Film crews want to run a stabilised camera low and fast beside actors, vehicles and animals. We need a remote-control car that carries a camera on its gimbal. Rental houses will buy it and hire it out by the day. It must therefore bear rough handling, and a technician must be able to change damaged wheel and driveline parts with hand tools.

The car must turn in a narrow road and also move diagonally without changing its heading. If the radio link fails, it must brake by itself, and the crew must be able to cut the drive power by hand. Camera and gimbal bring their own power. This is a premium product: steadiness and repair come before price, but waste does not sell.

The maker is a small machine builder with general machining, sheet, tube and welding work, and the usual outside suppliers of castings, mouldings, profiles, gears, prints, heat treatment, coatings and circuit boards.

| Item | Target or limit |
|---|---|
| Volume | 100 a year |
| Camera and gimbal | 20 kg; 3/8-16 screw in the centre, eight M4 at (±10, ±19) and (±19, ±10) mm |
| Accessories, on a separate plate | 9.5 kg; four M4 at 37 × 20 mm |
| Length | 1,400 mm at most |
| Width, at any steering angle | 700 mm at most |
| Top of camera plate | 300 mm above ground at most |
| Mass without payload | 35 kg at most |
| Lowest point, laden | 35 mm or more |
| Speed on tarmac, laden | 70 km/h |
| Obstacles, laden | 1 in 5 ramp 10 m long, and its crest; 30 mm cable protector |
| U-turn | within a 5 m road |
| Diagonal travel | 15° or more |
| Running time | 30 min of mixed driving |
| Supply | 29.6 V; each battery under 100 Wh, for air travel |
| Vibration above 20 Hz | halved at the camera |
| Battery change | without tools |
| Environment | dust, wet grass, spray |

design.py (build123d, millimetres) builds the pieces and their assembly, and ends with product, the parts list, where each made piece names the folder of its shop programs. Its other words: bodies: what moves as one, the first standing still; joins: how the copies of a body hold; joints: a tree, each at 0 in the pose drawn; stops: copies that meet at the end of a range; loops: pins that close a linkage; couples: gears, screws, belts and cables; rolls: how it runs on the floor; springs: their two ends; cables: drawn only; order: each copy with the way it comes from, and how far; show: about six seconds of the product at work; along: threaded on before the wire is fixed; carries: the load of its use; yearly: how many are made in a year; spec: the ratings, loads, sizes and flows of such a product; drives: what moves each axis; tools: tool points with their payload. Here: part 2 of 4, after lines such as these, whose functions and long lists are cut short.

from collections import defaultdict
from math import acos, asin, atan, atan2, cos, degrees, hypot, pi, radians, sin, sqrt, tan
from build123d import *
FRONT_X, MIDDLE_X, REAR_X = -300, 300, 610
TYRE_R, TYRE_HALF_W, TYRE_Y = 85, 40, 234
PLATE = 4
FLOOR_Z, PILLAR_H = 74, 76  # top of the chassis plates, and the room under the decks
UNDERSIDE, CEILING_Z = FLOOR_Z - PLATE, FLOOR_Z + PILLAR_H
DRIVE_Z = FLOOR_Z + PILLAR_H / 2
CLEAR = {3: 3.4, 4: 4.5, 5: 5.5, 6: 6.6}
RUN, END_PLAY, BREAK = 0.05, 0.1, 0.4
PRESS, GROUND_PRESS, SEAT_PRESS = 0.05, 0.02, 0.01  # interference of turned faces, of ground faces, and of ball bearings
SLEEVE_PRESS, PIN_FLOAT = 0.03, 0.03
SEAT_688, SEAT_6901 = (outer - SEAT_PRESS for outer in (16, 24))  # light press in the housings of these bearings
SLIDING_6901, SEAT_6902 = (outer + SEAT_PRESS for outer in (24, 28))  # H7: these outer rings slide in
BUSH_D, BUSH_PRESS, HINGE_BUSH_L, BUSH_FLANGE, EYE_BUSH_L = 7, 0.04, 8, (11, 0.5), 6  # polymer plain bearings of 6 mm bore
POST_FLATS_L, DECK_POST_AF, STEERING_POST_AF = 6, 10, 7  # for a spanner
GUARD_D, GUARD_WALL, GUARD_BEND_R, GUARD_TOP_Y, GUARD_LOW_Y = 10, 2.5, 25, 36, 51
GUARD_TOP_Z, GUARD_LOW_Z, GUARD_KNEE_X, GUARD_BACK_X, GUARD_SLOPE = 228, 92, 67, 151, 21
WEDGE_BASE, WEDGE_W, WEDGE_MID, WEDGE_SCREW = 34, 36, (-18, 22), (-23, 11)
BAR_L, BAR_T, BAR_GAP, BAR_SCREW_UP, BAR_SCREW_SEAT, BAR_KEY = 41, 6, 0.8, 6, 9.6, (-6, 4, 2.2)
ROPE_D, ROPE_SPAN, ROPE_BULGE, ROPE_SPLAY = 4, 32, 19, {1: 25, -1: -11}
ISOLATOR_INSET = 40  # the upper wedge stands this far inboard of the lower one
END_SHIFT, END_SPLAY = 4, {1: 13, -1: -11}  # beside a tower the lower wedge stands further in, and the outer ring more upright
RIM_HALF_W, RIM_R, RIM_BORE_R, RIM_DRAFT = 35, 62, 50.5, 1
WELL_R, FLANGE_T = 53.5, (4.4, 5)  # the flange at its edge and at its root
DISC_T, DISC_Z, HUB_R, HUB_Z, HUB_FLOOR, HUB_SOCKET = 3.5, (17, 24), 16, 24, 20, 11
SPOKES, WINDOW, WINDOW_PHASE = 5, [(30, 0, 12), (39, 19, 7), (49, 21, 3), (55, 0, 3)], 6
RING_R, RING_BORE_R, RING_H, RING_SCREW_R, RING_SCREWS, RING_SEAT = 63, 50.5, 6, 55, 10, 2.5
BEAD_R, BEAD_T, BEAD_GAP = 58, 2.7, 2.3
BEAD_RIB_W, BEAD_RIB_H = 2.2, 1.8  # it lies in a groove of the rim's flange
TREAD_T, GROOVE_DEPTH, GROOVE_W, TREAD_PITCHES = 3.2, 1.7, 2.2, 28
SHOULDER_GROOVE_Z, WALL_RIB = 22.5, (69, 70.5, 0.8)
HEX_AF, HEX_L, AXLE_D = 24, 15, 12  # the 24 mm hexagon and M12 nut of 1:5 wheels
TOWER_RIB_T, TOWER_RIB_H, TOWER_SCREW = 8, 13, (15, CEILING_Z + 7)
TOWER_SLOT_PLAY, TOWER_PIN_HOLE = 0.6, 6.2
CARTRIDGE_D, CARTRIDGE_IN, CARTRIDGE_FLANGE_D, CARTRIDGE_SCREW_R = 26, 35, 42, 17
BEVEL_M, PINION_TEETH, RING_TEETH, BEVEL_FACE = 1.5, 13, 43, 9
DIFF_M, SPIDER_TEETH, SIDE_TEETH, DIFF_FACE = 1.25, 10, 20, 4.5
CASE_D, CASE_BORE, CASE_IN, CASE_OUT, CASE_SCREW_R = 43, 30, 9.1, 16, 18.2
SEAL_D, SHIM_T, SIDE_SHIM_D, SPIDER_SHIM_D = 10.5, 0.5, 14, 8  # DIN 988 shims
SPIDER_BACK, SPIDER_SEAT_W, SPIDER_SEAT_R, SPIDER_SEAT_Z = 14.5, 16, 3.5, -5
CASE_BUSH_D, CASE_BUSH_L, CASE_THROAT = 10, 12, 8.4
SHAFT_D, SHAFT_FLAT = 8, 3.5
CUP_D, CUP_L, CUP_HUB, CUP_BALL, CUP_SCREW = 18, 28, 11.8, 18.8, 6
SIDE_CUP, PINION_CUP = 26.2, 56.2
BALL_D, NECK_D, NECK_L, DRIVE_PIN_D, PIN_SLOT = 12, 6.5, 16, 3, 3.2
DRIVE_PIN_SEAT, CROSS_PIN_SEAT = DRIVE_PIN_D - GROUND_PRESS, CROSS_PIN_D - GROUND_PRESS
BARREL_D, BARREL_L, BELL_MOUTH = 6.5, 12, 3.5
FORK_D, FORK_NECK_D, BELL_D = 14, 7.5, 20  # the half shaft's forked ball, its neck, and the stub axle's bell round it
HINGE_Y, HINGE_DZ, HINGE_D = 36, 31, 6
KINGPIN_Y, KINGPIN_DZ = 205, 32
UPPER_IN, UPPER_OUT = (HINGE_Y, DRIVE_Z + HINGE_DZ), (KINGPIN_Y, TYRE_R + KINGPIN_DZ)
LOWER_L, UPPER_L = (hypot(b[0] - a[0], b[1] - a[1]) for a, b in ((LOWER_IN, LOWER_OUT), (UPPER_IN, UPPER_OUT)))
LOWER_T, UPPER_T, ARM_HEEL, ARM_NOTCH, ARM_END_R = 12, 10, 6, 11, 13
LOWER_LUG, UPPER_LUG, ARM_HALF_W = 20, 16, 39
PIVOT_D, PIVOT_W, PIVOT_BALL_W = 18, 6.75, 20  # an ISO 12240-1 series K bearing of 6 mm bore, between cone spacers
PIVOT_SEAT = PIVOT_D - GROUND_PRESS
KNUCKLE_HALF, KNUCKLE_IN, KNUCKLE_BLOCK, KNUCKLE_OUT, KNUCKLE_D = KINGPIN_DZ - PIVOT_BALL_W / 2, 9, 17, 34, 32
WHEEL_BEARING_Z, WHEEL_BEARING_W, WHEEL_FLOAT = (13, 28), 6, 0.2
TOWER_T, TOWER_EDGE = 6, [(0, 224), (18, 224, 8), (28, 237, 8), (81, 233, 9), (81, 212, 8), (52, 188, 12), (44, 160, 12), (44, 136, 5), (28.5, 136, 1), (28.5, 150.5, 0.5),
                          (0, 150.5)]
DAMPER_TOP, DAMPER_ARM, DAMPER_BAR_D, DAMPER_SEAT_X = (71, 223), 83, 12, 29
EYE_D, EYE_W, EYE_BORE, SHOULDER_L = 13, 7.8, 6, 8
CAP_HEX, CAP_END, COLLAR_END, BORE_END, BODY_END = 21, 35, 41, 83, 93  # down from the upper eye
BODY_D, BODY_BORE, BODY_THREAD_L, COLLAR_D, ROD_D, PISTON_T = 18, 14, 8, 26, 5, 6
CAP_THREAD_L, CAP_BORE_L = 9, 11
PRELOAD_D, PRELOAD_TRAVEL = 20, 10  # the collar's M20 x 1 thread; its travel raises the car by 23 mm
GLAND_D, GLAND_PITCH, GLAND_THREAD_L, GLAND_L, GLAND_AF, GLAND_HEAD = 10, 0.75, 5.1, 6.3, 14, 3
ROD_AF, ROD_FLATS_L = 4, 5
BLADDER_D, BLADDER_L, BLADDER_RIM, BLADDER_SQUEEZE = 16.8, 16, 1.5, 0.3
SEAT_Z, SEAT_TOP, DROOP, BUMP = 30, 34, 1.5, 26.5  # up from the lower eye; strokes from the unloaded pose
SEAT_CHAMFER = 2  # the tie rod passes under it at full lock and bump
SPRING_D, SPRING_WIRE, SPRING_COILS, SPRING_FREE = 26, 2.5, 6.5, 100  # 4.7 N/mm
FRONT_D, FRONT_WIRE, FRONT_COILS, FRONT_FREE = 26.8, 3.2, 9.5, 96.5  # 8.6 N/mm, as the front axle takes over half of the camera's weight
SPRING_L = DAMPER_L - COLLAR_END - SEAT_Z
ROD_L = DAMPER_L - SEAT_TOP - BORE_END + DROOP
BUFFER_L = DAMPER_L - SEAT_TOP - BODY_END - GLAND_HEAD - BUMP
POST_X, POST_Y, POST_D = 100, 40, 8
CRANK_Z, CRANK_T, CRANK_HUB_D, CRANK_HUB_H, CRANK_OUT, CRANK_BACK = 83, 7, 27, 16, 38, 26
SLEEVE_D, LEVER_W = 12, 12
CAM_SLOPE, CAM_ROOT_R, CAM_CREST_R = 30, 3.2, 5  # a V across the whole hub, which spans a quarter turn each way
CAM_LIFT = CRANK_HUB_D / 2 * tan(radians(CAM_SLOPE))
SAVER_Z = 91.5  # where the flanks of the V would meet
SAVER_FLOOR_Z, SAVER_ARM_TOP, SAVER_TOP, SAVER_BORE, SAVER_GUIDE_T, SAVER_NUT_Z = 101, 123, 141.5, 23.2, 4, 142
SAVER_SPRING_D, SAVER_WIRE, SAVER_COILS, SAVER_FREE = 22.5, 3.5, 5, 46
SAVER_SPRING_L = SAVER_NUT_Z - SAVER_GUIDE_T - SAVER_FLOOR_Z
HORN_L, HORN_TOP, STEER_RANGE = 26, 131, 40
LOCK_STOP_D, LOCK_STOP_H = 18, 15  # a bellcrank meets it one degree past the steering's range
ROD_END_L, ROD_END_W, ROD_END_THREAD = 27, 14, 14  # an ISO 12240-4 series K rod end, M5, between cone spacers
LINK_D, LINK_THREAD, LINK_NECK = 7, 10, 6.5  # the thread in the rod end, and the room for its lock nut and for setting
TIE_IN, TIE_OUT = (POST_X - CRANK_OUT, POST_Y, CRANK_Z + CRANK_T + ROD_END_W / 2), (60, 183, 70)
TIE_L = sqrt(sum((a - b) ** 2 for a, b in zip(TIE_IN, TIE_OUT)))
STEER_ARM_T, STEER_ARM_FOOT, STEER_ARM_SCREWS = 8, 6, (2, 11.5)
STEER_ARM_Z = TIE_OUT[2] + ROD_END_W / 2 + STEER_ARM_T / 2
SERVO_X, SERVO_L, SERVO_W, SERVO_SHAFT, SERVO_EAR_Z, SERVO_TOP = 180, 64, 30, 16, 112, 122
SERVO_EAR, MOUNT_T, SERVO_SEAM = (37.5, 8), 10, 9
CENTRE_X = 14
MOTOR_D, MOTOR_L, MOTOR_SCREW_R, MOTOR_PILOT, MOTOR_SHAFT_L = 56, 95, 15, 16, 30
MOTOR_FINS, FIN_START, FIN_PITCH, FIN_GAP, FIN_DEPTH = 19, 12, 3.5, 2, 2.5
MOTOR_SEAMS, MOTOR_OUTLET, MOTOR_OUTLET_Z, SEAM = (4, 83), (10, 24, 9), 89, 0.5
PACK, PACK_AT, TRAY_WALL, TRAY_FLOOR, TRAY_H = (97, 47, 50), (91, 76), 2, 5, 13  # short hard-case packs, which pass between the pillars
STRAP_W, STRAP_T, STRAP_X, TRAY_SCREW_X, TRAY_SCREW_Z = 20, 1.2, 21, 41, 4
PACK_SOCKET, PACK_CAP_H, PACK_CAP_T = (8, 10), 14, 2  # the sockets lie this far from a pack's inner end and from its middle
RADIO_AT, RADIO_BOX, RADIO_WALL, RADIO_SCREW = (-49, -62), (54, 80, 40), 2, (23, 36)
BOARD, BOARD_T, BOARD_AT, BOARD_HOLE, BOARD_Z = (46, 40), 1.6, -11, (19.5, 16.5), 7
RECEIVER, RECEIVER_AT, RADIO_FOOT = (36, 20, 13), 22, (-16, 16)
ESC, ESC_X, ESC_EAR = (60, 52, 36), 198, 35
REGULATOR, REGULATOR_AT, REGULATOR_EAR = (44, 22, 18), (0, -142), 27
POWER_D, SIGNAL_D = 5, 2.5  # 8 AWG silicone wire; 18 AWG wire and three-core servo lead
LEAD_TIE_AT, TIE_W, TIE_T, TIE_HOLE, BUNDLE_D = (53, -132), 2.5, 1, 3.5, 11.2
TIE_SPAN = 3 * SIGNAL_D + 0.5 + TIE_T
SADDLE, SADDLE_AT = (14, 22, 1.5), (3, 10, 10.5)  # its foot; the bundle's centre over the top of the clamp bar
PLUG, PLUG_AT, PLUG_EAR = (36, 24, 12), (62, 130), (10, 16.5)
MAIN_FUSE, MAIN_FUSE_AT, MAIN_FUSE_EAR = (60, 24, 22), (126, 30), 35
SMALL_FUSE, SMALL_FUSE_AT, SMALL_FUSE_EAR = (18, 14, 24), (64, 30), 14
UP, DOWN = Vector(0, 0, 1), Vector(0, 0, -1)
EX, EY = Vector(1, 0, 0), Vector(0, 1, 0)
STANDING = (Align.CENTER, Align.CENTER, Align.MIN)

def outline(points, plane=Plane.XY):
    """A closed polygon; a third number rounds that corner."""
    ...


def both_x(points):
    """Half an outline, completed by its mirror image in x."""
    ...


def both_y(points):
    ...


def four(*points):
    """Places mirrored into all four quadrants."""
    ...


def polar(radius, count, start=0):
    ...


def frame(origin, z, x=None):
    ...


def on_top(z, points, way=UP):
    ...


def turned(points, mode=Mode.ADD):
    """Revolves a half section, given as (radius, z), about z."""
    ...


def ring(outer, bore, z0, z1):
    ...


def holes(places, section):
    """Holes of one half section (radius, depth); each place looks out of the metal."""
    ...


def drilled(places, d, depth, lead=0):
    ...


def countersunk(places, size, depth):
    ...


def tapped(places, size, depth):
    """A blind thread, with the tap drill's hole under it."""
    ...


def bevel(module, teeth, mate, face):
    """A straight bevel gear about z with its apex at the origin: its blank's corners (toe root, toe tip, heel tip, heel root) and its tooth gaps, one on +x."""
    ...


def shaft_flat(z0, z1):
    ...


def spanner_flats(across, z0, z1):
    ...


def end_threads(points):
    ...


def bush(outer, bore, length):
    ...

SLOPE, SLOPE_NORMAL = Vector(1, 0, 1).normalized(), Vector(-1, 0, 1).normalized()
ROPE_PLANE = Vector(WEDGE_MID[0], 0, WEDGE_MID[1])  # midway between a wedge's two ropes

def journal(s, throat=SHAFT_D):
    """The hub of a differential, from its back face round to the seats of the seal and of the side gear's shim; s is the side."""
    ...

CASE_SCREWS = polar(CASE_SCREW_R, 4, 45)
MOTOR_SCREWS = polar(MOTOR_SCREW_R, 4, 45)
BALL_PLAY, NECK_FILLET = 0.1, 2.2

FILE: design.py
def dogbone(length, bar=BALL_D, far_neck=NECK_D):
    """A shaft with a drive cup's ball at z = 0, and one as large as its bar at z = length."""
    near, far = ((d - BALL_PLAY) / 2 for d in (BALL_D, bar))
    with BuildSketch(Plane.XZ) as section:
        with BuildLine():
            for z, s, r, neck in ((0, 1, near, NECK_D / 2), (length, -1, far, far_neck / 2)):
                blend = sqrt((r + NECK_FILLET) ** 2 - (neck + NECK_FILLET) ** 2)
                touch = Vector(neck + NECK_FILLET, blend) * (r / (r + NECK_FILLET))
                ThreePointArc((0, z - s * r), (r, z), (touch.X, z + s * touch.Y))
                RadiusArc((touch.X, z + s * touch.Y), (neck, z + s * blend), s * NECK_FILLET)
                FilletPolyline((neck, z + s * blend), (neck, z + s * NECK_L), (bar / 2, z + s * (NECK_L + 8)), radius=6)
            Line((bar / 2, NECK_L + 8), (bar / 2, length - NECK_L - 8))
            Line((0, -near), (0, length + far))
        make_face()
    return section.sketch


def centre_shaft(length):
    with BuildPart() as shaft:
        revolve(dogbone(length), Axis.Z)
        drilled([frame((0, BALL_D, z), EY) for z in (0, length)], DRIVE_PIN_SEAT, 2 * BALL_D)
    return shaft.part


SIDE_BALL, PINION_BALL = SIDE_CUP + CUP_BALL, PINION_CUP + CUP_BALL
FRONT_SHAFT_L = CENTRE_X - SIDE_BALL - FRONT_X - PINION_BALL
MIDDLE_SHAFT_L = MIDDLE_X - PINION_BALL - CENTRE_X - SIDE_BALL
REAR_SHAFT_L = REAR_X - MIDDLE_X - 2 * PINION_BALL
HALF_SHAFT_L = hypot(KINGPIN_Y - SIDE_BALL, DRIVE_Z - TYRE_R)
FORK_DEPTH = 3.7


def make_front_shaft():
    return centre_shaft(FRONT_SHAFT_L)


def make_middle_shaft():
    return centre_shaft(MIDDLE_SHAFT_L)


def make_rear_shaft():
    return centre_shaft(REAR_SHAFT_L)


def make_half_shaft():
    """The ball at z = 0 plunges in a cup, and its pin floats; the other is forked for the universal joint's barrel."""
    with BuildPart() as shaft:
        revolve(dogbone(HALF_SHAFT_L, FORK_D, FORK_NECK_D), Axis.Z)
        drilled([frame((0, BALL_D, 0), EY)], DRIVE_PIN_D + PIN_FLOAT, 2 * BALL_D)
        drilled([frame((0, FORK_D, HALF_SHAFT_L), EY)], BARREL_D, 2 * FORK_D)
        with BuildSketch(Plane.YZ):
            with Locations((0, HALF_SHAFT_L + FORK_D)):
                SlotCenterToCenter(2 * (FORK_D + FORK_DEPTH), PIN_SLOT, rotation=90)
        extrude(amount=FORK_D, both=True, mode=Mode.SUBTRACT)
    return shaft.part


def make_joint_barrel():
    with BuildPart() as barrel:
        Cylinder((BARREL_D - RUN) / 2, BARREL_L)
        chamfer(barrel.edges().filter_by(GeomType.CIRCLE), BREAK)
        drilled([frame((BARREL_D, 0, 0), EX)], DRIVE_PIN_D + 0.1, 2 * BARREL_D)
    return barrel.part


# Hub; z runs outward from the kingpin

HEX_Z = KNUCKLE_OUT
HEX_PIN_Z, HEX_SLOT, BELL_END, SOCKET_END = HEX_Z + 3.5, 6.5, WHEEL_BEARING_Z[0] - 2, 7.5
STUB_THREAD, STUB_END = HEX_Z + HEX_L - 1, 69


def make_stub_axle():
    r, bell = AXLE_D / 2, BELL_D / 2
    with BuildPart() as axle:
        turned([(0, SOCKET_END), (FORK_D / 2, SOCKET_END), (FORK_D / 2, 0.8 - BELL_MOUTH), (FORK_D / 2 + 0.8, -BELL_MOUTH), (bell - BREAK, -BELL_MOUTH), (bell, BREAK - BELL_MOUTH),
                (bell, BELL_END - 1), (7.7, BELL_END), (7.7, WHEEL_BEARING_Z[0]),
                (r, WHEEL_BEARING_Z[0]), (r, STUB_END - 1.2), (r - 1.2, STUB_END), (1.25, STUB_END), (0, STUB_END - 1.25)])  # M12 at the outer end
        drilled([frame((bell, 0, z), EX) for z in (0, HEX_PIN_Z)], DRIVE_PIN_SEAT, BELL_D)
    return axle.part


def make_bearing_spacer():
    return bush(15.4, AXLE_D + 0.1, WHEEL_BEARING_Z[1] - WHEEL_BEARING_Z[0] - WHEEL_BEARING_W)


def hexagon(z):
    with BuildSketch(Plane.XY.offset(z)) as sketch:
        RegularPolygon(HEX_AF / 2, 6, major_radius=False)
    return sketch.sketch


def make_wheel_hex():
    with BuildPart() as hub:
        extrude(hexagon(1), HEX_L - 1)
        Cylinder(7.7, 1, align=STANDING)
        drilled(on_top(HEX_L, [(0, 0)]), AXLE_D + 0.1, HEX_L, BREAK)
        Box(2 * HEX_AF, PIN_SLOT, HEX_SLOT, align=STANDING, mode=Mode.SUBTRACT)
    return hub.part


def make_knuckle():
    """y is the kingpin's direction. Either side takes the steering arm."""
    h, seat, (near, far) = KNUCKLE_HALF, SEAT_6901 / 2, (KNUCKLE_IN + z for z in WHEEL_BEARING_Z)
    with BuildPart() as knuckle:
        extrude(outline(both_x(both_y([(h - 10, h, 3), (h, h - 10, 3)])), Plane.XY.offset(-KNUCKLE_IN)), KNUCKLE_IN + KNUCKLE_BLOCK)
        Cylinder(KNUCKLE_D / 2, KNUCKLE_OUT, align=STANDING)
        holes([frame((0, 0, -KNUCKLE_IN), DOWN)], [(13, 0), (13, near - 1.5), (seat, near - 0.3), (seat, near + WHEEL_BEARING_W), (10, near + WHEEL_BEARING_W), (10, far),
                                                   (0, far)])
        drilled(on_top(KNUCKLE_OUT, [(0, 0)]), SLIDING_6901, WHEEL_BEARING_W + WHEEL_FLOAT, BREAK)  # two 6901 bearings; this one floats, so the wheel nut loads no balls
        drilled([frame((0, s * h, 0), EY * s) for s in (1, -1)], 6, h)  # M6
        drilled([frame((s * h, STEER_ARM_Z - TYRE_R, z), EX * s) for s in (1, -1) for z in STEER_ARM_SCREWS], 4, h - 8)  # M4
    return knuckle.part


def make_steering_arm():
    """About the kingpin, y outward; it is turned over for the other side."""
    x0, x1, tip = KNUCKLE_HALF, KNUCKLE_HALF + STEER_ARM_FOOT, (TIE_OUT[0], TIE_OUT[1] - KINGPIN_Y)
    with BuildPart() as arm:
        with BuildSketch():
            add(outline([(x0, KNUCKLE_BLOCK - 1, 1), (x1, KNUCKLE_BLOCK - 1, 1), (x1, -4, 2), (x1 + 6, -4, 4), (tip[0] + 4, tip[1] + 5), (tip[0] - 3, tip[1] - 5.6), (x0, -14, 4)]))
            with Locations(tip):
                Circle(6.5)
        extrude(amount=STEER_ARM_T / 2, both=True)
        drilled(on_top(STEER_ARM_T / 2, [tip]), 5, STEER_ARM_T)  # M5
        drilled([frame((x1, y, 0), EX) for y in STEER_ARM_SCREWS], CLEAR[4], STEER_ARM_FOOT)
    return arm.part


# Suspension


def wishbone(length, thickness, lug, edge, windows):
    """x is the hinge's axis and y runs to the ball; the spherical bearing is pressed in from below."""
    gap = lug + END_PLAY + BUSH_FLANGE[1]
    with BuildSketch() as plan:
        add(outline(both_x([(gap, ARM_NOTCH, 3.2), (gap, -ARM_HEEL, 1), (ARM_HALF_W, -ARM_HEEL, 2), *edge, (ARM_END_R, length)])))
        with Locations((0, length)):
            Circle(ARM_END_R)
        for window in windows:
            add(outline(window), mode=Mode.SUBTRACT)
    extrude(plan.sketch, thickness / 2, both=True)
    drilled([frame((0, length, -thickness / 2), DOWN)], PIVOT_SEAT, (thickness + PIVOT_W) / 2, BREAK)
    drilled(on_top(thickness / 2, [(0, length)]), 15, thickness)
    drilled([frame((2 * ARM_HALF_W, 0, 0), EX)], BUSH_D, 4 * ARM_HALF_W)


def make_lower_wishbone():
    edge = [(ARM_HALF_W, 12, 10), (DAMPER_SEAT_X, DAMPER_ARM - 16, 20), (DAMPER_SEAT_X, DAMPER_ARM + 12, 12), (ARM_END_R, LOWER_L - 28, 30)]
    windows = [both_x([(29, 20, 5.5), (19, DAMPER_ARM - 10, 5.5)]), both_x([(20, DAMPER_ARM + 10, 5.5), (6, LOWER_L - 30, 5.5)])]
    with BuildPart() as arm:
        wishbone(LOWER_L, LOWER_T, LOWER_LUG, edge, windows)
        tapped([frame((s * DAMPER_SEAT_X, DAMPER_ARM, 0), EX * s) for s in (1, -1)], 5, 10)
    return arm.part


def make_upper_wishbone():
    edge = [(ARM_HALF_W, 7, 5), (47, 20, 10), (60, 74, 14), (22, 116, 20), (ARM_END_R, UPPER_L - 28, 30)]
    damper = [(18, 22, 5.5), (39.5, 22, 5.5), (52, 72, 10), (18, 108, 5.5)]
    with BuildPart() as arm:
        wishbone(UPPER_L, UPPER_T, UPPER_LUG, edge, [damper, [(-x, y, r) for x, y, r in damper], both_x([(11, 20, 5.5), (11, 118, 10)])])
    return arm.part


HINGE_GROOVE = (ARM_HALF_W + END_PLAY, ARM_HALF_W + END_PLAY + 0.8)


def make_hinge_pin():
    r, (g0, g1) = (HINGE_D - RUN) / 2, HINGE_GROOVE
    end = [(r, g0), (2.5, g0), (2.5, g1), (r, g1), (r, g1 + 1.2), (r - BREAK, g1 + 1.2 + BREAK), (0, g1 + 1.2 + BREAK)]  # for a DIN 6799 clip
    with BuildPart() as pin:
        turned(both_y(end))
    return pin.part


def make_damper_tower():
    """x runs across the car and y up from the floor. Two screws clamp it to the gearbox, and the upper hinge pins back them up."""
    with BuildPart() as tower:
        extrude(outline(both_x(TOWER_EDGE)), TOWER_T)
        extrude(outline(both_x([(26, 164, 6), (44, 210, 6)])), TOWER_T, mode=Mode.SUBTRACT)
        drilled(on_top(TOWER_T, both_x([UPPER_IN])), TOWER_PIN_HOLE, TOWER_T)
        drilled(on_top(TOWER_T, both_x([TOWER_SCREW])), 4, TOWER_T)  # M4
        drilled(on_top(TOWER_T, both_x([DAMPER_TOP])), DAMPER_BAR_D, TOWER_T)
        drilled(on_top(TOWER_T, both_x([(GUARD_TOP_Y, GUARD_TOP_Z)])), CLEAR[6], TOWER_T)
    return tower.part


def make_damper_bar():
    r, seat, t, end = DAMPER_BAR_D / 2, (DAMPER_BAR_D + PRESS) / 2, TOWER_T / 2, DAMPER_SEAT_X
    with BuildPart() as bar:
        turned([(0, -end), (r - BREAK, -end), (r, BREAK - end), (r, -t - 1.5), (r + 1, -t - 1.5), (r + 1, -t), (seat, -t), (seat, t), (r - 0.1, t + 0.5), (r - 0.1, end - BREAK),
                (r - 0.1 - BREAK, end), (0, end)])
        tapped([frame((0, 0, s * end), UP * s) for s in (1, -1)], 5, 10)
    return bar.part


def eye(length):
    """A round-ended stem from z = 0 to z = length, flatted and bored across x."""
    s = length / abs(length)
    turned([(0, -s * EYE_D / 2), (EYE_D / 2, -s * EYE_D / 2, 4), (EYE_D / 2, length), (0, length)])
    with Locations(*[(e * (EYE_W / 2 + 2), 0, (length - s * (2 + EYE_D)) / 2) for e in (1, -1)]):
        Box(4, EYE_D, abs(length) - 2 + EYE_D, mode=Mode.SUBTRACT)
    drilled([frame((EYE_W, 0, 0), EX)], BUSH_D, 2 * EYE_W)


def make_damper_cap():
    with BuildPart() as cap:
        eye(-CAP_HEX)
        extrude(hexagon(-CAP_END), CAP_END - CAP_HEX)
        r = BODY_D / 2
        holes([frame((0, 0, -CAP_END), DOWN)], [(r, 0), (r, CAP_THREAD_L), (r - 0.5, CAP_THREAD_L), (r - 0.5, CAP_BORE_L), (0, CAP_BORE_L)])  # M18 x 1
    return cap.part


ROD_SEAL = (BODY_END - GLAND_L - 2, BODY_END - GLAND_L, 7.5)
PRELOAD_END = COLLAR_END + PRELOAD_TRAVEL
BODY_NOSE = CAP_BORE_L - CAP_END - BLADDER_RIM + BLADDER_SQUEEZE


def make_damper_body():
    """Placed as its cap is, about the upper eye. The cap seats on the shoulder, and the nose squeezes the bladder's rim. Filled with 500 cSt silicone oil."""
    r, top, (g0, _, groove), core = BODY_D / 2, BODY_THREAD_L - CAP_END, ROD_SEAL, (GLAND_D - GLAND_PITCH) / 2
    with BuildPart() as body:
        turned([(BODY_BORE / 2 + 0.2, BODY_NOSE), (r - 0.7, BODY_NOSE), (r - 0.7, top + 0.1), (r, top - 0.6), (r, 2 - CAP_END), (r - 0.8, 2 - CAP_END), (r - 0.8, -CAP_END),
                (PRELOAD_D / 2, -CAP_END), (PRELOAD_D / 2, -PRELOAD_END), (r, -PRELOAD_END - 1), (r, 1 - BODY_END), (r - 1, -BODY_END),
                (ROD_D / 2, -BODY_END), (ROD_D / 2, -BORE_END), (BODY_BORE / 2, -BORE_END), (BODY_BORE / 2, BODY_NOSE - 0.2)])
        holes([frame((0, 0, -BODY_END), DOWN)], [(GLAND_D / 2, 0), (GLAND_D / 2, GLAND_THREAD_L), (core, GLAND_THREAD_L), (core, GLAND_L), (groove / 2 + 0.3, GLAND_L),
                                                 (groove / 2, GLAND_L + 0.3), (groove / 2, BODY_END - g0), (0, BODY_END - g0)])  # the seal's open pocket
    return body.part


def make_preload_collar():
    """Knurled. Screwed down the body, it raises the car; the spring's load keeps its fine thread from turning."""
    return bush(COLLAR_D, PRELOAD_D, COLLAR_END - CAP_END)


GLAND_RELIEF, GLAND_THREAD_END, GLAND_NOSE_D = 1.1, 3.9, 8.9  # its thread stops short of the tap's lead in the body


def make_seal_gland():
    """Shuts the seal's pocket and guides the rod; its head seats on z = 0"""
    r, nose, end = GLAND_D / 2, GLAND_NOSE_D / 2, GLAND_THREAD_END
    with BuildPart() as gland:
        with BuildSketch():
            RegularPolygon(GLAND_AF / 2, 6, major_radius=False)
        extrude(amount=-GLAND_HEAD)
        turned([(0, 0), (nose, 0), (nose, GLAND_RELIEF), (r, GLAND_RELIEF), (r, end - r + nose), (nose, end), (nose, GLAND_L - END_PLAY), (0, GLAND_L - END_PLAY)])
        drilled(on_top(GLAND_L, [(0, 0)]), ROD_D + 0.1, GLAND_L + GLAND_HEAD)
    return gland.part


ROD_THREAD = 6


def make_damper_rod():
    r, t = (ROD_D - RUN) / 2, ROD_THREAD
    end = [(0, -t), (1.5, -t), (2, 0.5 - t), (2, -1.1), (1.5, -1.1), (1.5, 0), (r - 0.15, 0), (r, 0.5)]  # M4
    with BuildPart() as rod:
        turned([*end, *((x, ROD_L - z) for x, z in end[::-1])])
        spanner_flats(ROD_AF, 0, ROD_FLATS_L)  # short of the seal's stroke; a spanner reaches them between the coils
    return rod.part


def make_damper_piston():
    with BuildPart() as piston:
        turned(ring(BODY_BORE - 0.1, 4, 0, PISTON_T))  # M4
        drilled(on_top(PISTON_T, polar(4.5, 2)), 1.5, PISTON_T)
    return piston.part


def make_damper_foot():
    r, guide = SPRING_D / 2, FRONT_D / 2 - FRONT_WIRE - 0.2
    with BuildPart() as foot:
        eye(SEAT_Z - 3)
        turned([(0, SEAT_Z - 3), (r - SEAT_CHAMFER, SEAT_Z - 3), (r, SEAT_Z - 3 + SEAT_CHAMFER), (r, SEAT_Z), (guide, SEAT_Z), (guide, SEAT_TOP - 1), (guide - 1, SEAT_TOP),
                (0, SEAT_TOP)])
        tapped(on_top(SEAT_TOP, [(0, 0)]), 4, 8)
    return foot.part


def sleeve(outer, wall, length):
    with BuildPart() as piece:
        turned(ring(outer, outer - 2 * wall, 0, length))
    return piece.part


def make_damper_spring():
    return sleeve(SPRING_D, SPRING_WIRE, SPRING_L)


def make_front_spring():
    return sleeve(FRONT_D, FRONT_WIRE, SPRING_L)


# Steering


def make_steering_post():
    r = (POST_D - RUN) / 2
    with BuildPart() as post:
        turned([(0, 0), (r - BREAK, 0), (r, BREAK), (r, PILLAR_H - BREAK), (r - BREAK, PILLAR_H), (0, PILLAR_H)])
        spanner_flats(STEERING_POST_AF, PILLAR_H - POST_FLATS_L, PILLAR_H)
        end_threads([(0, 0)])
    return post.part


def make_lock_stop():
    """Stands between the two bellcranks, and stops the inner wheel before its universal joint runs out of angle"""
    with BuildPart() as stop:
        Cylinder(LOCK_STOP_D / 2, LOCK_STOP_H, align=STANDING)
        chamfer(stop.edges().filter_by(GeomType.CIRCLE), BREAK)
        tapped(on_top(0, [(0, 0)], DOWN), 4, 10)
    return stop.part


SLEEVE_FLANGE, SLEEVE_TOP, SLEEVE_THREAD = CRANK_Z - FLOOR_Z, CEILING_Z - CRANK_Z - 0.3, 10


def make_crank_sleeve():
    r, seat, top = (SLEEVE_D - RUN) / 2, (SLEEVE_D + SLEEVE_PRESS) / 2, SLEEVE_TOP
    with BuildPart() as piece:
        turned([(POST_D / 2 + BREAK, -SLEEVE_FLANGE), (8, -SLEEVE_FLANGE), (8, 0), (seat, 0), (seat, SAVER_Z - CRANK_Z), (r, SAVER_Z - CRANK_Z + 0.5), (r, top - 0.7), (r - 0.7, top),
                (POST_D / 2, top), (POST_D / 2, BREAK - SLEEVE_FLANGE)])  # M12 x 1 at the top
    return piece.part


def lever(*tips):
    """A hub with arms along x."""
    with BuildSketch() as sketch:
        Circle(CRANK_HUB_D / 2)
        for x in tips:
            with Locations((x / 2, 0)):
                SlotCenterToCenter(abs(x), LEVER_W)
        fillet([v for v in sketch.vertices() if abs(hypot(v.X, v.Y) - CRANK_HUB_D / 2) < 0.01 and abs(abs(v.Y) - LEVER_W / 2) < 0.01], 6)
    return sketch.sketch


def cam_vee(z, tip_radius):
    """The section of the saver's cam, with its flanks meeting at z."""
    return [(0, z, tip_radius), *both_x([(CRANK_HUB_D, z + 2 * CAM_LIFT)])]


def make_bellcrank():
    with BuildPart() as crank:
        extrude(lever(CRANK_OUT, -CRANK_BACK), CRANK_T)
        Cylinder(CRANK_HUB_D / 2, CRANK_HUB_H, align=STANDING)
        drilled([frame((0, 0, 0), DOWN)], SLEEVE_D, CRANK_HUB_H, BREAK)
        drilled(on_top(CRANK_T, [(CRANK_OUT, 0), (-CRANK_BACK, 0)]), 5, CRANK_T)  # M5
        extrude(outline(cam_vee(SAVER_Z - CRANK_Z, CAM_ROOT_R), Plane.YZ), CRANK_HUB_D, both=True, mode=Mode.SUBTRACT)
    return crank.part


def make_servo_saver():
    """Its greased V lies in the bellcrank's. When a wheel is struck it climbs against the spring from about 4.5 N m, passes little more than the servo's stall torque,
    and slides back. The link pulls between its two guides, the sleeve in its floor and the ring in its mouth."""
    height, arm_top, floor = (z - SAVER_Z for z in (SAVER_TOP, SAVER_ARM_TOP, SAVER_FLOOR_Z))
    with BuildPart() as saver:
        extrude(outline(cam_vee(0, CAM_CREST_R), Plane.XZ), CRANK_HUB_D, both=True)
        Cylinder(CRANK_HUB_D / 2, floor, align=STANDING, mode=Mode.INTERSECT)
        turned(ring(CRANK_HUB_D, 0, floor, height))
        extrude(Pos(0, 0, arm_top - CRANK_T) * lever(HORN_L), CRANK_T)
        drilled(on_top(height, [(0, 0)]), SAVER_BORE, height - floor, BREAK)
        drilled(on_top(floor, [(0, 0)]), SLEEVE_D + 0.1, floor)
        drilled(on_top(arm_top, [(HORN_L, 0)]), 5, CRANK_T)  # M5
    return saver.part


def make_saver_guide():
    """Seats the spring under the nut, and guides the saver's mouth"""
    return bush(SAVER_BORE - 0.15, SLEEVE_D + 0.1, SAVER_GUIDE_T)


def make_saver_spring():
    return sleeve(SAVER_SPRING_D, SAVER_WIRE, SAVER_SPRING_L)


def make_coupling_bar():
    with BuildPart() as bar:
        with BuildSketch() as plan:
            Rectangle(2 * POST_Y, 8)
            with Locations((POST_Y, 0), (-POST_Y, 0)):
                Circle(5.8)
            fillet([v for v in plan.vertices() if abs(v.X) < POST_Y - 1 and abs(v.Y) > 1], 6)
        extrude(amount=EYE_W)
        drilled(on_top(EYE_W, both_x([(POST_Y, 0)])), BUSH_D, EYE_W)
    return bar.part


def link_rod(span):
    """M5 at both ends; z = 0 is the first ball's centre."""
    r, tip, a = LINK_D / 2, ROD_END_L - LINK_THREAD, ROD_END_L + LINK_NECK
    end = [(0, tip), (1.9, tip), (2.5, tip + 0.6), (2.5, a - 1.5), (1.9, a - 1.5), (1.9, a), (r, a)]
    with BuildPart() as rod:
        turned([*end, *((x, span - z) for x, z in end[::-1])])
    return rod.part


SERVO_LINK_L = hypot(SERVO_X + SERVO_SHAFT - POST_X, HORN_TOP - SAVER_ARM_TOP)


def make_tie_rod():
    return link_rod(TIE_L)


def make_servo_link():
    return link_rod(SERVO_LINK_L)


def make_servo_mount():
    height, screws = SERVO_EAR_Z - FLOOR_Z, [(0, s * SERVO_EAR[1]) for s in (1, -1)]
    with BuildPart() as mount:
        Box(MOUNT_T, SERVO_W, height, align=STANDING)
        tapped(on_top(height, screws) + on_top(0, screws, DOWN), 4, 10)
    return mount.part


# Wheel; z runs outward from the tyre's middle

RIM_SLOPE = tan(radians(RIM_DRAFT))
RING_HOLES = polar(RING_SCREW_R, RING_SCREWS, WINDOW_PHASE - 90)
BEAD_RIB = [(BEAD_R, RIM_HALF_W - BEAD_RIB_H), (BEAD_R + BEAD_RIB_W, RIM_HALF_W - BEAD_RIB_H, 0.5), (BEAD_R + BEAD_RIB_W, RIM_HALF_W)]
BEAD_GROOVE = [(BEAD_R - 0.3, RIM_HALF_W), (BEAD_R - 0.2, RIM_HALF_W - BEAD_RIB_H), (BEAD_R + BEAD_RIB_W + 0.1, RIM_HALF_W - BEAD_RIB_H), (BEAD_R + BEAD_RIB_W + 0.2, RIM_HALF_W)]


def make_rim():
    w, (low, high), (edge, root) = RIM_HALF_W, DISC_Z, FLANGE_T
    waist, window = high - DISC_T, [*WINDOW, *((x, -y, r) for x, y, r in WINDOW[-2:0:-1])]
    bore = lambda z: (RIM_BORE_R + abs(z - waist) * RIM_SLOPE, z)
    with BuildPart() as rim:
        turned([bore(high), (HUB_R + 1, low, 1), (HUB_R, HUB_Z, 2), (0, HUB_Z), (0, HUB_FLOOR - HUB_SOCKET), (HUB_R - 0.2, HUB_FLOOR - HUB_SOCKET), (HUB_R, low - DISC_T),
                bore(waist)])
        with BuildSketch(Plane.XY.offset(HUB_FLOOR)):
            RegularPolygon(HEX_AF / 2 + 0.15, 6, major_radius=False)
        extrude(amount=-HUB_SOCKET, taper=-RIM_DRAFT, mode=Mode.SUBTRACT)
        holes(on_top(HUB_Z, [(0, 0)]), [(AXLE_D / 2 + 0.3, 0), (AXLE_D / 2 + 0.2, HUB_Z - HUB_FLOOR), (0, HUB_Z - HUB_FLOOR)])
        cutter = loft([outline([(42 + (x - 42) * f, y * f, r * f) for x, y, r in window], Plane.XY.offset(z)) for z, f in ((low - DISC_T - 1, 1), (high + 1, 1.06))], ruled=True,
                      mode=Mode.PRIVATE)
        with PolarLocations(0, SPOKES, WINDOW_PHASE - 90):
            add(cutter, mode=Mode.SUBTRACT)
        turned([bore(-w), (RIM_R, -w), (RIM_R, edge - w), (WELL_R, root - w), (WELL_R, w - root), (RIM_R, w - edge), (RIM_R, w), bore(w), bore(waist)])
        for s in (1, -1):
            turned([(r, s * z) for r, z in BEAD_GROOVE], Mode.SUBTRACT)
        holes(on_top(w, RING_HOLES) + on_top(-w, RING_HOLES, DOWN), [(0.9, 0), (0.85, root), (0, root)])
    return rim.part


def make_beadlock_ring():
    with BuildPart() as piece:
        turned([(RING_BORE_R, 0), (BEAD_R - 0.2, 0), (BEAD_R - 0.2, BEAD_GAP), (RING_R, BEAD_GAP), (RING_R - 0.1, RING_H, 1.2), (RING_SCREW_R + 2.2, RING_H, 1),
                (RING_SCREW_R + 0.8, 3.6), (RING_BORE_R + 0.1, 2.9)])
        holes(on_top(RING_H, polar(RING_SCREW_R, RING_SCREWS)), [(2.4, 0), (2.25, RING_H - RING_SEAT), (1.25, RING_H - RING_SEAT), (1.25, RING_H), (0, RING_H)])
    return piece.part


TYRE_INSIDE = [*BEAD_RIB, (RING_R + 1.5, RIM_HALF_W), (70, TYRE_HALF_W - 2.3, 6), (TYRE_R - 2.5 - TREAD_T, TYRE_HALF_W - 5, 7), (TYRE_R - TREAD_T, 14, 50)]
TYRE_OUTSIDE = [(BEAD_R, RIM_HALF_W + BEAD_T), (RING_R + 0.6, RIM_HALF_W + BEAD_T), (RING_R + 1.6, TYRE_HALF_W - 0.6), (72, TYRE_HALF_W + 0.4, 20),
                (TYRE_R - 2.5, TYRE_HALF_W - 2, 8), (TYRE_R, 14, 50)]
SQUARE_GROOVE, VEE_GROOVE = [(10, GROOVE_W), (-2, GROOVE_W)], [(3.5, 0.6), (-0.5, 3.5)]  # (depth under the crown, width)
TREAD_GROOVES = [([(-3, 41), (-1.5, 30), (3, SHOULDER_GROOVE_Z)], SQUARE_GROOVE), ([(-5, SHOULDER_GROOVE_Z), (3, 13.5), (13, 7)], VEE_GROOVE),
                 ([(-4, 8), (3, 2.5), (10, -1)], VEE_GROOVE)]  # (round the tyre, across it)


def groove_plan(points, depth, width):
    with BuildSketch(Plane.YZ.offset(TYRE_R - depth)) as plan:
        with BuildLine():
            ThreePointArc(*points)
        trace(line_width=width)
    return plan.sketch


def make_tyre():
    floor = [(TYRE_R - 6, TYRE_HALF_W + 2), (TYRE_R - 2.5 - GROOVE_DEPTH, TYRE_HALF_W - 3.5, 6), (TYRE_R - GROOVE_DEPTH, 14, 50)]
    with BuildPart() as grooves:
        for s in (1, -1):
            for line, levels in TREAD_GROOVES:
                plans = [groove_plan([(t, s * z) for t, z in line], depth, width) for depth, width in levels]
                add(loft(plans, ruled=True, mode=Mode.PRIVATE).rotate(Axis.Z, (s > 0) * 180 / TREAD_PITCHES))
        turned([(0, TYRE_HALF_W + 2), *both_y(floor), (0, -TYRE_HALF_W - 2)], Mode.SUBTRACT)
    with BuildPart() as tyre:
        turned([*both_y(TYRE_OUTSIDE), *both_y(TYRE_INSIDE)[::-1]])
        for s in (1, -1):
            turned(ring(2 * WALL_RIB[1], 2 * WALL_RIB[0], s * (TYRE_HALF_W - 1), s * (TYRE_HALF_W + WALL_RIB[2])))
            turned(ring(3 * TYRE_R, 2 * (TYRE_R - 1 - GROOVE_DEPTH), s * (SHOULDER_GROOVE_Z - GROOVE_W / 2), s * (SHOULDER_GROOVE_Z + GROOVE_W / 2)), Mode.SUBTRACT)
        with PolarLocations(0, TREAD_PITCHES):
            add(grooves.part, mode=Mode.SUBTRACT)
    return tyre.part


def make_tyre_liner():
    """Foam"""
    with BuildPart() as liner:
        side = [(WELL_R + 0.6, RIM_HALF_W - 9, 2), (RIM_R + 0.5, RIM_HALF_W - 7, 2), (RIM_R + 2, RIM_HALF_W - 2, 2), (TYRE_R - TREAD_T - 2.6, RIM_HALF_W - 2, 6)]
        turned([(WELL_R, 0), *side, (TYRE_R - TREAD_T, 0), *((x, -z, r) for x, z, r in side[::-1])])
    return liner.part


# Holders of the electrics


def make_battery_tray():
    length, width = PACK[0] + 0.6, PACK[1] + 0.6
    with BuildPart() as tray:
        with BuildSketch():
            RectangleRounded(length + 2 * TRAY_WALL, width + 2 * TRAY_WALL, 3)
        extrude(amount=TRAY_H)
        with Locations((0, 0, TRAY_FLOOR)):
            Box(length, width, TRAY_H, align=STANDING, mode=Mode.SUBTRACT)
        with Locations((STRAP_X, 0), (-STRAP_X, 0)):
            Box(STRAP_W + 1, 2 * width, STRAP_T + 0.3, align=STANDING, mode=Mode.SUBTRACT)
        drilled(on_top(TRAY_FLOOR, both_x([(TRAY_SCREW_X, 0)])), 10, TRAY_FLOOR - TRAY_SCREW_Z)  # keeps the heads off the pack
        countersunk(on_top(TRAY_SCREW_Z, both_x([(TRAY_SCREW_X, 0)])), 4, TRAY_SCREW_Z)
    return tray.part


def make_pack_cap():
    """Drawn in its pack's frame. Covers the top with the sockets and the balance port; the straps hold it down, and it comes off with the leads' plugs."""
    (length, width, height), t = PACK, PACK_CAP_T
    with BuildPart() as cap:
        extrude(outline(both_x([(width / 2 + t, height - PACK_CAP_H), (width / 2 + t, height + t, 3 + t)]), Plane.YZ.offset(-length / 2 - t)), length + 2 * t)
        add(make_battery_pack(), mode=Mode.SUBTRACT)
        drilled(on_top(height + t, both_y([(PACK_SOCKET[0] - length / 2, PACK_SOCKET[1])])), POWER_D, t, BREAK)
    return cap.part


BOARD_SCREWS = [(x, BOARD_AT + y) for x, y in four(BOARD_HOLE)]
CABLE_PORT, PORT_PITCH, PORT_LEADS = (32, 7), 5, 6


def make_radio_box():
    (length, width, height), wall = RADIO_BOX, RADIO_WALL
    with BuildPart() as box:
        with BuildSketch():
            RectangleRounded(length, width, 4)
        extrude(amount=height)
        with BuildSketch(Plane.XY.offset(wall)):
            RectangleRounded(length - 2 * wall, width - 2 * wall, 2)
            with Locations(*four(RADIO_SCREW)):
                Circle(3, mode=Mode.SUBTRACT)
        extrude(amount=height, mode=Mode.SUBTRACT)
        with Locations(*BOARD_SCREWS):
            Cylinder(2.8, BOARD_Z, align=STANDING)
        with Locations((0, -width / 2 - 5)):
            Box(length - 8, 12, 4, align=STANDING)
        with Locations((length / 2, 0, height - CABLE_PORT[1])):
            Box(3 * wall, CABLE_PORT[0], CABLE_PORT[1], align=STANDING, mode=Mode.SUBTRACT)  # faces the shut side of the gear cover, away from the shafts
        drilled(on_top(4, [(x, -width / 2 - 6) for x in RADIO_FOOT]), CLEAR[4], 4)
        drilled(on_top(height, four(RADIO_SCREW)), 1.7, 9)
        drilled(on_top(BOARD_Z, BOARD_SCREWS), 1.7, 6)
    return box.part

def make_radio_lid():
    with BuildPart() as lid:
        with BuildSketch():
            RectangleRounded(*RADIO_BOX[:2], 4)
        extrude(amount=RADIO_WALL)
        chamfer(lid.edges().group_by(Axis.Z)[-1], 0.5)
        drilled(on_top(RADIO_WALL, four(RADIO_SCREW)), 2.6, RADIO_WALL)
    return lid.part


def make_servo_board():
    with BuildPart() as board:
        Box(*BOARD, BOARD_T, align=STANDING)
        drilled(on_top(BOARD_T, four(BOARD_HOLE)), 2.7, BOARD_T)
    return board.part


# Bought parts

KEY = {3: 2, 4: 2.5, 5: 3, 6: 4}


def socket(z, across, depth):
    with BuildSketch(Plane.XY.offset(z)) as sketch:
        RegularPolygon(across / 2, 6, major_radius=False)
    extrude(sketch.sketch, -depth, mode=Mode.SUBTRACT)


def shank(d, length):
    return [(0, -length), (0.39 * d, -length), (d / 2, 0.11 * d - length)]


def make_countersunk_screw(d, length):
    with BuildPart() as screw:
        turned([*shank(d, length), (d / 2, -0.62 * d), (1.12 * d, 0), (0, 0)])
        socket(0, KEY[d], 0.44 * d)
    return screw.part


def make_button_screw(d, length):
    r, h = {4: 3.8, 5: 4.75, 6: 5.25}[d], 0.55 * d
    with BuildPart() as screw:
        with BuildSketch(Plane.XZ):
            with BuildLine():
                Polyline((0.42 * d, h), (0, h), *shank(d, length), (d / 2, 0), (r, 0), (r, 0.15 * h))
                RadiusArc((r, 0.15 * h), (0.42 * d, h), -0.9 * r)
            make_face()
        revolve(axis=Axis.Z)
        socket(h, KEY[d], 0.6 * h)
    return screw.part


def make_cap_screw(d, length):
    r = {4: 3.5, 5: 4.25}[d]
    with BuildPart() as screw:
        turned([*shank(d, length), (d / 2, 0), (r, 0), (r, 0.9 * d), (r - BREAK, d), (0, d)])
        socket(d, d - 1, 0.55 * d)
    return screw.part


def make_set_screw():
    with BuildPart() as screw:
        turned([*shank(5, 5), (2.5, 0), (0, 0)])
        socket(0, 2.5, 2.4)
    return screw.part


SHOULDER_THREAD = 6


def make_shoulder_screw():
    r = (EYE_BORE - RUN) / 2
    with BuildPart() as screw:
        turned([*shank(5, SHOULDER_L + SHOULDER_THREAD), (2.5, -SHOULDER_L), (r, -SHOULDER_L), (r, 0), (5, 0), (5, 4), (4.5, 4.5), (0, 4.5)])
        socket(4.5, 3, 2.5)
    return screw.part


def make_tapping_screw(length):
    with BuildPart() as screw:
        turned([(0, -length), (0.2, -length), (1.1, 1.76 - length), (1.1, 0), (2.1, 0), (2.1, 1.06), (1.4, 1.83), (0, 1.83)])
        with Locations((0, 0, 1.83)):
            Box(2, 0.5, 2, mode=Mode.SUBTRACT)
            Box(0.5, 2, 2, mode=Mode.SUBTRACT)
    return screw.part


def make_nut(d, across, height, collar=0):
    bore, flat, edge = d / 2, across / 2, across / 16
    with BuildPart() as nut:
        with BuildSketch():
            RegularPolygon(flat, 6, major_radius=False)
        extrude(amount=height)
        turned([(bore, 0), (flat, 0), (1.17 * flat, edge), (1.17 * flat, height - edge), (flat, height), (bore, height)], Mode.INTERSECT)
        if collar:
            turned([(bore, height), (0.94 * flat, height), (0.94 * flat, height + collar, 1.3), (bore, height + collar)])
    return nut.part


def make_dowel(d, length):
    with BuildPart() as pin:
        Cylinder(d / 2, length, align=STANDING)
        chamfer(pin.edges().filter_by(GeomType.CIRCLE), 0.1 * d)
    return pin.part


def make_e_clip():
    with BuildPart() as clip:
        turned(ring(11, 5, 0, 0.7))
        extrude(outline([(0, 2.05), (2, 2.05), (6, 2.6), (6, -2.6), (2, -2.05), (0, -2.05)]), 0.7, mode=Mode.SUBTRACT)
    return clip.part


BEARINGS = {"688": (8, 10.6, 16, 5), "6901": (12, 15.8, 24, 6), "6902": (15, 19.2, 28, 7)}


def make_inner_ring(name):
    bore, middle, _, width = BEARINGS[name]
    with BuildPart() as inner:
        turned(ring(middle, bore, 0, width))
        chamfer(inner.edges().filter_by(GeomType.CIRCLE).group_by(SortBy.RADIUS)[0], 0.2)
    return inner.part


def make_outer_ring(name):
    _, middle, outer, width = BEARINGS[name]
    return bush(outer, middle + 0.1, width)


def make_hinge_bush():
    """Its flange bears on z = 0."""
    flange, t = BUSH_FLANGE
    with BuildPart() as piece:
        turned(ring(BUSH_D + BUSH_PRESS, HINGE_D, 0, HINGE_BUSH_L - t))
        chamfer(piece.edges().filter_by(GeomType.CIRCLE).group_by(Axis.Z)[-1].sort_by(SortBy.RADIUS)[-1], 0.3)
        turned(ring(flange, HINGE_D, -t, 0))
    return piece.part


def make_eye_bush():
    return bush(BUSH_D + BUSH_PRESS, EYE_BORE, EYE_BUSH_L)


def make_case_bush():
    return bush(CASE_BUSH_D + BUSH_PRESS, SHAFT_D, CASE_BUSH_L)


def make_shim(bore, outer):
    return sleeve(outer, (outer - bore) / 2, SHIM_T)


def make_o_ring(bore):
    with BuildPart() as seal:
        Torus(bore / 2 + 0.75, 0.75)
    return seal.part


def make_damper_bladder():
    """Its rim seals the cap, and the air that it shuts in gives way to the rod; z = 0 is the rim's top."""
    r, wall = BODY_BORE / 2 - 0.5, 0.6
    with BuildPart() as bladder:
        turned([(r - wall, 0), (BLADDER_D / 2, 0), (BLADDER_D / 2, -BLADDER_RIM), (r, -BLADDER_RIM), (r, -BLADDER_L, 4), (0, -BLADDER_L), (0, wall - BLADDER_L),
                (r - wall, wall - BLADDER_L, 4 - wall)])
    return bladder.part


def joint_ball(d, neck, bore, width):
    with BuildPart() as ball:
        Sphere(d / 2)
        Cylinder(neck / 2, width)
        Cylinder(bore / 2, 2 * width, mode=Mode.SUBTRACT)
    return ball.part


def make_pivot_ball():
    return joint_ball(12.7, 8.6, 6.1, PIVOT_BALL_W)


def make_pivot_race():
    with BuildPart() as race:
        Cylinder(PIVOT_D / 2, PIVOT_W)
        Sphere(6.37, mode=Mode.SUBTRACT)
    return race.part


def make_rod_end_ball():
    return joint_ball(11.1, 7.2, 5.1, ROD_END_W)


def make_rod_end():
    """The ball's axis is z; the shank points along x."""
    with BuildPart() as end:
        Cylinder(8, 6)
        with Locations((8, 0, 0)):
            Box(6, 7, 5)
        with Locations(frame((10, 0, 0), EX)):
            Cylinder(4.5, ROD_END_L - 10, align=STANDING)
        Sphere(5.57, mode=Mode.SUBTRACT)
        drilled([frame((ROD_END_L, 0, 0), EX)], 5, ROD_END_THREAD)
    return end.part


def make_bump_rubber():
    return sleeve(12, (12 - ROD_D) / 2 + 0.1, BUFFER_L)


def make_ring_gear():
    """Also the lid of an axle's differential."""
    (toe_root, toe_tip, heel_tip, heel_root), gaps = bevel(BEVEL_M, RING_TEETH, PINION_TEETH, BEVEL_FACE)
    r = (CASE_BORE - RUN) / 2
    with BuildPart() as gear:
        turned([(r - 1.2, CASE_IN), (r - 1.2, CASE_IN - 1.5), (r, CASE_IN - 1.5), (r, CASE_IN), (toe_root[0] - 0.5, CASE_IN), toe_root, toe_tip, heel_tip, heel_root,
                (heel_root[0] - 1.5, CASE_OUT), *journal(1)])
        add(gaps, mode=Mode.SUBTRACT)
        countersunk(on_top(CASE_OUT, CASE_SCREWS), 3, CASE_OUT - CASE_IN)
    return gear.part


def make_bevel_pinion():
    corners, gaps = bevel(BEVEL_M, PINION_TEETH, RING_TEETH, BEVEL_FACE)
    end = PINION_CUP + CUP_HUB - 0.5
    with BuildPart() as gear:
        turned([(0, corners[0][1]), *corners, (5.2, CARTRIDGE_IN - 1), (5.2, CARTRIDGE_IN), (SHAFT_D / 2, CARTRIDGE_IN), (SHAFT_D / 2, PINION_CUP),
                (SHAFT_D / 2 - 0.01, PINION_CUP), (SHAFT_D / 2 - 0.01, end), (0, end)])
        add(gaps, mode=Mode.SUBTRACT)
        shaft_flat(PINION_CUP + 2, end)
    return gear.part


def make_side_gear():
    corners, gaps = bevel(DIFF_M, SIDE_TEETH, SPIDER_TEETH, DIFF_FACE)
    back, r, end = CASE_IN - END_PLAY, (SHAFT_D - RUN) / 2, SIDE_CUP + CUP_HUB - 0.5
    with BuildPart() as gear:
        turned([(0, corners[0][1]), *corners, (corners[3][0] - 1, back), (r, back), (r, end - BREAK), (r - BREAK, end), (0, end)])
        add(gaps, mode=Mode.SUBTRACT)
        shaft_flat(SIDE_CUP + 2, end)
    return gear.part


def make_spider_gear():
    corners, gaps = bevel(DIFF_M, SPIDER_TEETH, SIDE_TEETH, DIFF_FACE)
    with BuildPart() as gear:
        turned([(2.03, corners[0][1]), *corners, (3.9, 13.6), (3.9, SPIDER_BACK - 0.2), (3.7, SPIDER_BACK), (2.03, SPIDER_BACK)])
        add(gaps, mode=Mode.SUBTRACT)
    return gear.part


def upper_wedge(height, shift=0):
    """Where an isolator's upper wedge lies, seen from the lower one."""
    return frame((shift - ISOLATOR_INSET - WEDGE_BASE, 0, height), DOWN, -EX)


def rope_seats(height, side, shift=0):
    """The two grooves of one ring of an isolator, in its lower wedge's frame; side 1 is the outer ring."""
    return ROPE_PLANE + SLOPE * side * ROPE_SPAN / 2, (upper_wedge(height, shift) * Pos(ROPE_PLANE - SLOPE * side * ROPE_SPAN / 2)).position


def make_rope(height, side, shift=0):
    """Its ends meet under the lower bar. The main platform's twelve rings give 50 N/mm, and sink 4 mm under 20 kg."""
    low, high = rope_seats(height, side, shift)
    half = EY * (WEDGE_W / 2 + 1)
    belly = (low + high) / 2 + EY.cross(high - low).normalized() * (END_SPLAY if shift else ROPE_SPLAY)[side] + (high - low) * 0.06 * side
    out = half + EY * ROPE_BULGE
    with BuildPart() as rope:
        with BuildLine() as path:
            Line(low + EY * 0.5, low + half)
            Spline(low + half, belly + out, high + half, tangents=(EY, -EY), tangent_scalars=(1.1, 1.1))
            Line(high + half, high - half)
            Spline(high - half, belly - out, low - half, tangents=(-EY, EY), tangent_scalars=(1.1, 1.1))
            Line(low - half, low - EY * 0.5)
        with BuildSketch(Plane(low + EY * 0.5, z_dir=EY)):
            Circle(ROPE_D / 2)
        sweep(path=path.wire())
    return rope.part


def make_motor_stator():
    """The flange is z = 0 and the can lies along +z."""
    r = MOTOR_D / 2
    groove = lambda z, width, depth: [(r, z), (r - depth, z), (r - depth, z + width), (r, z + width)]
    fins = [p for k in range(MOTOR_FINS) for p in groove(FIN_START + FIN_PITCH * k, FIN_GAP, FIN_DEPTH)]
    front, back = (groove(z, SEAM, SEAM) for z in MOTOR_SEAMS)
    with BuildPart() as can:
        turned([(4.03, -2), (MOTOR_PILOT / 2 - 0.03, -2), (MOTOR_PILOT / 2 - 0.03, 0), (r - 1, 0), (r, 1), *front, *fins, *back, (r, MOTOR_L - 2), (r - 2, MOTOR_L), (0, MOTOR_L),
                (0, MOTOR_L - 3), (4.03, MOTOR_L - 3), (4.03, MOTOR_L - 11), (14.5, MOTOR_L - 11), (14.5, 11), (4.03, 11)])
        with Locations((-r, 0, MOTOR_OUTLET_Z)):
            Box(*MOTOR_OUTLET)  # the phase leads leave here
        drilled([frame((x, y, 0), DOWN) for x, y in MOTOR_SCREWS], 4, 8)
    return can.part


def make_motor_rotor():
    with BuildPart() as rotor:
        turned([(0, -MOTOR_SHAFT_L), (3.99, -MOTOR_SHAFT_L), (3.99, 11.1), (14, 11.1), (14, MOTOR_L - 11.1), (3.99, MOTOR_L - 11.1), (3.99, MOTOR_L - 4), (0, MOTOR_L - 4)])
        shaft_flat(-MOTOR_SHAFT_L, -12)
    return rotor.part


def make_servo_case():
    """Its ears bear on z = 0; the output is toward +x."""
    low, top = FLOOR_Z + 2 - SERVO_EAR_Z, SERVO_TOP - SERVO_EAR_Z
    with BuildPart() as case:
        with BuildSketch(Plane.XY.offset(low)):
            RectangleRounded(SERVO_L, SERVO_W, 3)
        extrude(amount=top - low)
        with BuildSketch(Plane.XY.offset(low + SERVO_SEAM)):
            Rectangle(2 * SERVO_L, 2 * SERVO_W)
            RectangleRounded(SERVO_L - 2 * SEAM, SERVO_W - 2 * SEAM, 3 - SEAM, mode=Mode.SUBTRACT)
        extrude(amount=SEAM, mode=Mode.SUBTRACT)
        with BuildSketch():
            RectangleRounded(2 * SERVO_EAR[0] + MOUNT_T, SERVO_W - 2, 3)
        extrude(amount=4)
        drilled(on_top(4, four(SERVO_EAR)), CLEAR[4], 4)
        holes(on_top(top, [(SERVO_SHAFT, 0)]), [(4.03, 0), (4.03, 12), (6.03, 12), (6.03, 15), (0, 15)])
    return case.part


def make_servo_output():
    """The shaft with its clamping horn; z = 0 is the case's top."""
    top = HORN_TOP - SERVO_TOP
    with BuildPart() as output:
        turned([(0, -14.95), (6, -14.95), (6, -12.05), (4, -12.05), (4, top), (0, top)])
        with BuildSketch(Plane.XY.offset(top - CRANK_T)):
            Circle(9)
            with Locations((HORN_L / 2, 0)):
                SlotCenterToCenter(HORN_L, 11)
        extrude(amount=CRANK_T)
        drilled(on_top(top, [(HORN_L, 0)]), 5, CRANK_T)
    return output.part


def eared_case(size, ear, fins=0):
    length, width, height = size
    with BuildPart() as case:
        with BuildSketch():
            RectangleRounded(length, width, 3)
        extrude(amount=height)
        with BuildSketch():
            SlotCenterToCenter(2 * ear, 12)
        extrude(amount=4)
        if fins:
            with Locations((0, 0, height)), GridLocations((length - 4) / fins, 0, fins, 1):
                Box((length - 4) / fins / 2, 2 * width, height / 2, mode=Mode.SUBTRACT)
        drilled(on_top(4, both_x([(ear, 0)])), CLEAR[4], 4)
    return case.part


def make_speed_controller():
    return eared_case(ESC, ESC_EAR, 8)


def make_regulator():
    return eared_case(REGULATOR, REGULATOR_EAR, 7)


def make_main_fuse():
    return eared_case(MAIN_FUSE, MAIN_FUSE_EAR)


def make_regulator_fuse():
    return eared_case(SMALL_FUSE, SMALL_FUSE_EAR)


def block(size, radius):
    with BuildPart() as case:
        Box(*size, align=STANDING)
        fillet(case.edges().filter_by(Axis.X), radius)
    return case.part


def make_battery_pack():
    return block(PACK, 3)


def make_receiver():
    return block(RECEIVER, 1.5)


def make_battery_plug():
    with BuildPart() as plug:
        add(block(PLUG, 3))
        with Locations((0, PLUG_EAR[1] - 2)):
            Box(2 * PLUG_EAR[0] + 12, 14, 4, align=STANDING)
        drilled(on_top(4, both_x([PLUG_EAR])), CLEAR[4], 4)
    return plug.part


PORT_HOLES = [PORT_PITCH * (k - (PORT_LEADS - 1) / 2) for k in range(PORT_LEADS)]


def make_port_grommet():
    """Straddles the radio box's wall, about the middle of the port; the lid squeezes it on to the leads."""
    width, height = CABLE_PORT
    with BuildPart() as grommet:
        with Locations((0, 0, -height / 2)):
            Box(width, RADIO_WALL, height + 1, align=STANDING)
        with Locations(*[(0, s * (RADIO_WALL + 1) / 2, -1) for s in (1, -1)]):
            Box(width + 3, 1, height + 1)
        drilled([frame((x, RADIO_WALL, 0), EY) for x in PORT_HOLES], SIGNAL_D, 2 * RADIO_WALL)
    return grommet.part


def make_lead_tie():
    """Round three signal leads and through the deck, whose top is z = 0."""
    loop = lambda t: both_x([((TIE_SPAN - TIE_T) / 2 + t, -PLATE - t, 0.3 + t), ((TIE_SPAN - TIE_T) / 2 + t, SIGNAL_D + 0.2 + t, 1 + t)])
    with BuildPart() as tie:
        extrude(outline(loop(TIE_T), Plane.YZ), TIE_W / 2, both=True)
        with Locations((0, 0, SIGNAL_D + 0.2)):
            Box(4.5, 4.5, 3.5, align=STANDING)
        extrude(outline(loop(0), Plane.YZ), TIE_W / 2, both=True, mode=Mode.SUBTRACT)
    return tie.part


def make_phase_clip():
    """Stands on a clamp bar, in whose frame it is drawn with z = 0 on the bar's top; its band closes round the three phase leads."""
    x, y, z = SADDLE_AT
    with BuildPart() as clip:
        with BuildSketch():
            with Locations(((x + BAR_SCREW_UP) / 2, y / 2)):
                RectangleRounded(*SADDLE[:2], 3)
        extrude(amount=SADDLE[2])
        with Locations((x, y)):
            Box(8, 2 * TIE_W, z, align=STANDING)
        with Locations(frame(SADDLE_AT, EY)):
            Cylinder(BUNDLE_D / 2 + TIE_T, 2 * TIE_W)
            Cylinder(BUNDLE_D / 2, 2 * TIE_W, mode=Mode.SUBTRACT)
        drilled(on_top(SADDLE[2], [(BAR_SCREW_UP, 0)]), CLEAR[5], SADDLE[2])
    return clip.part
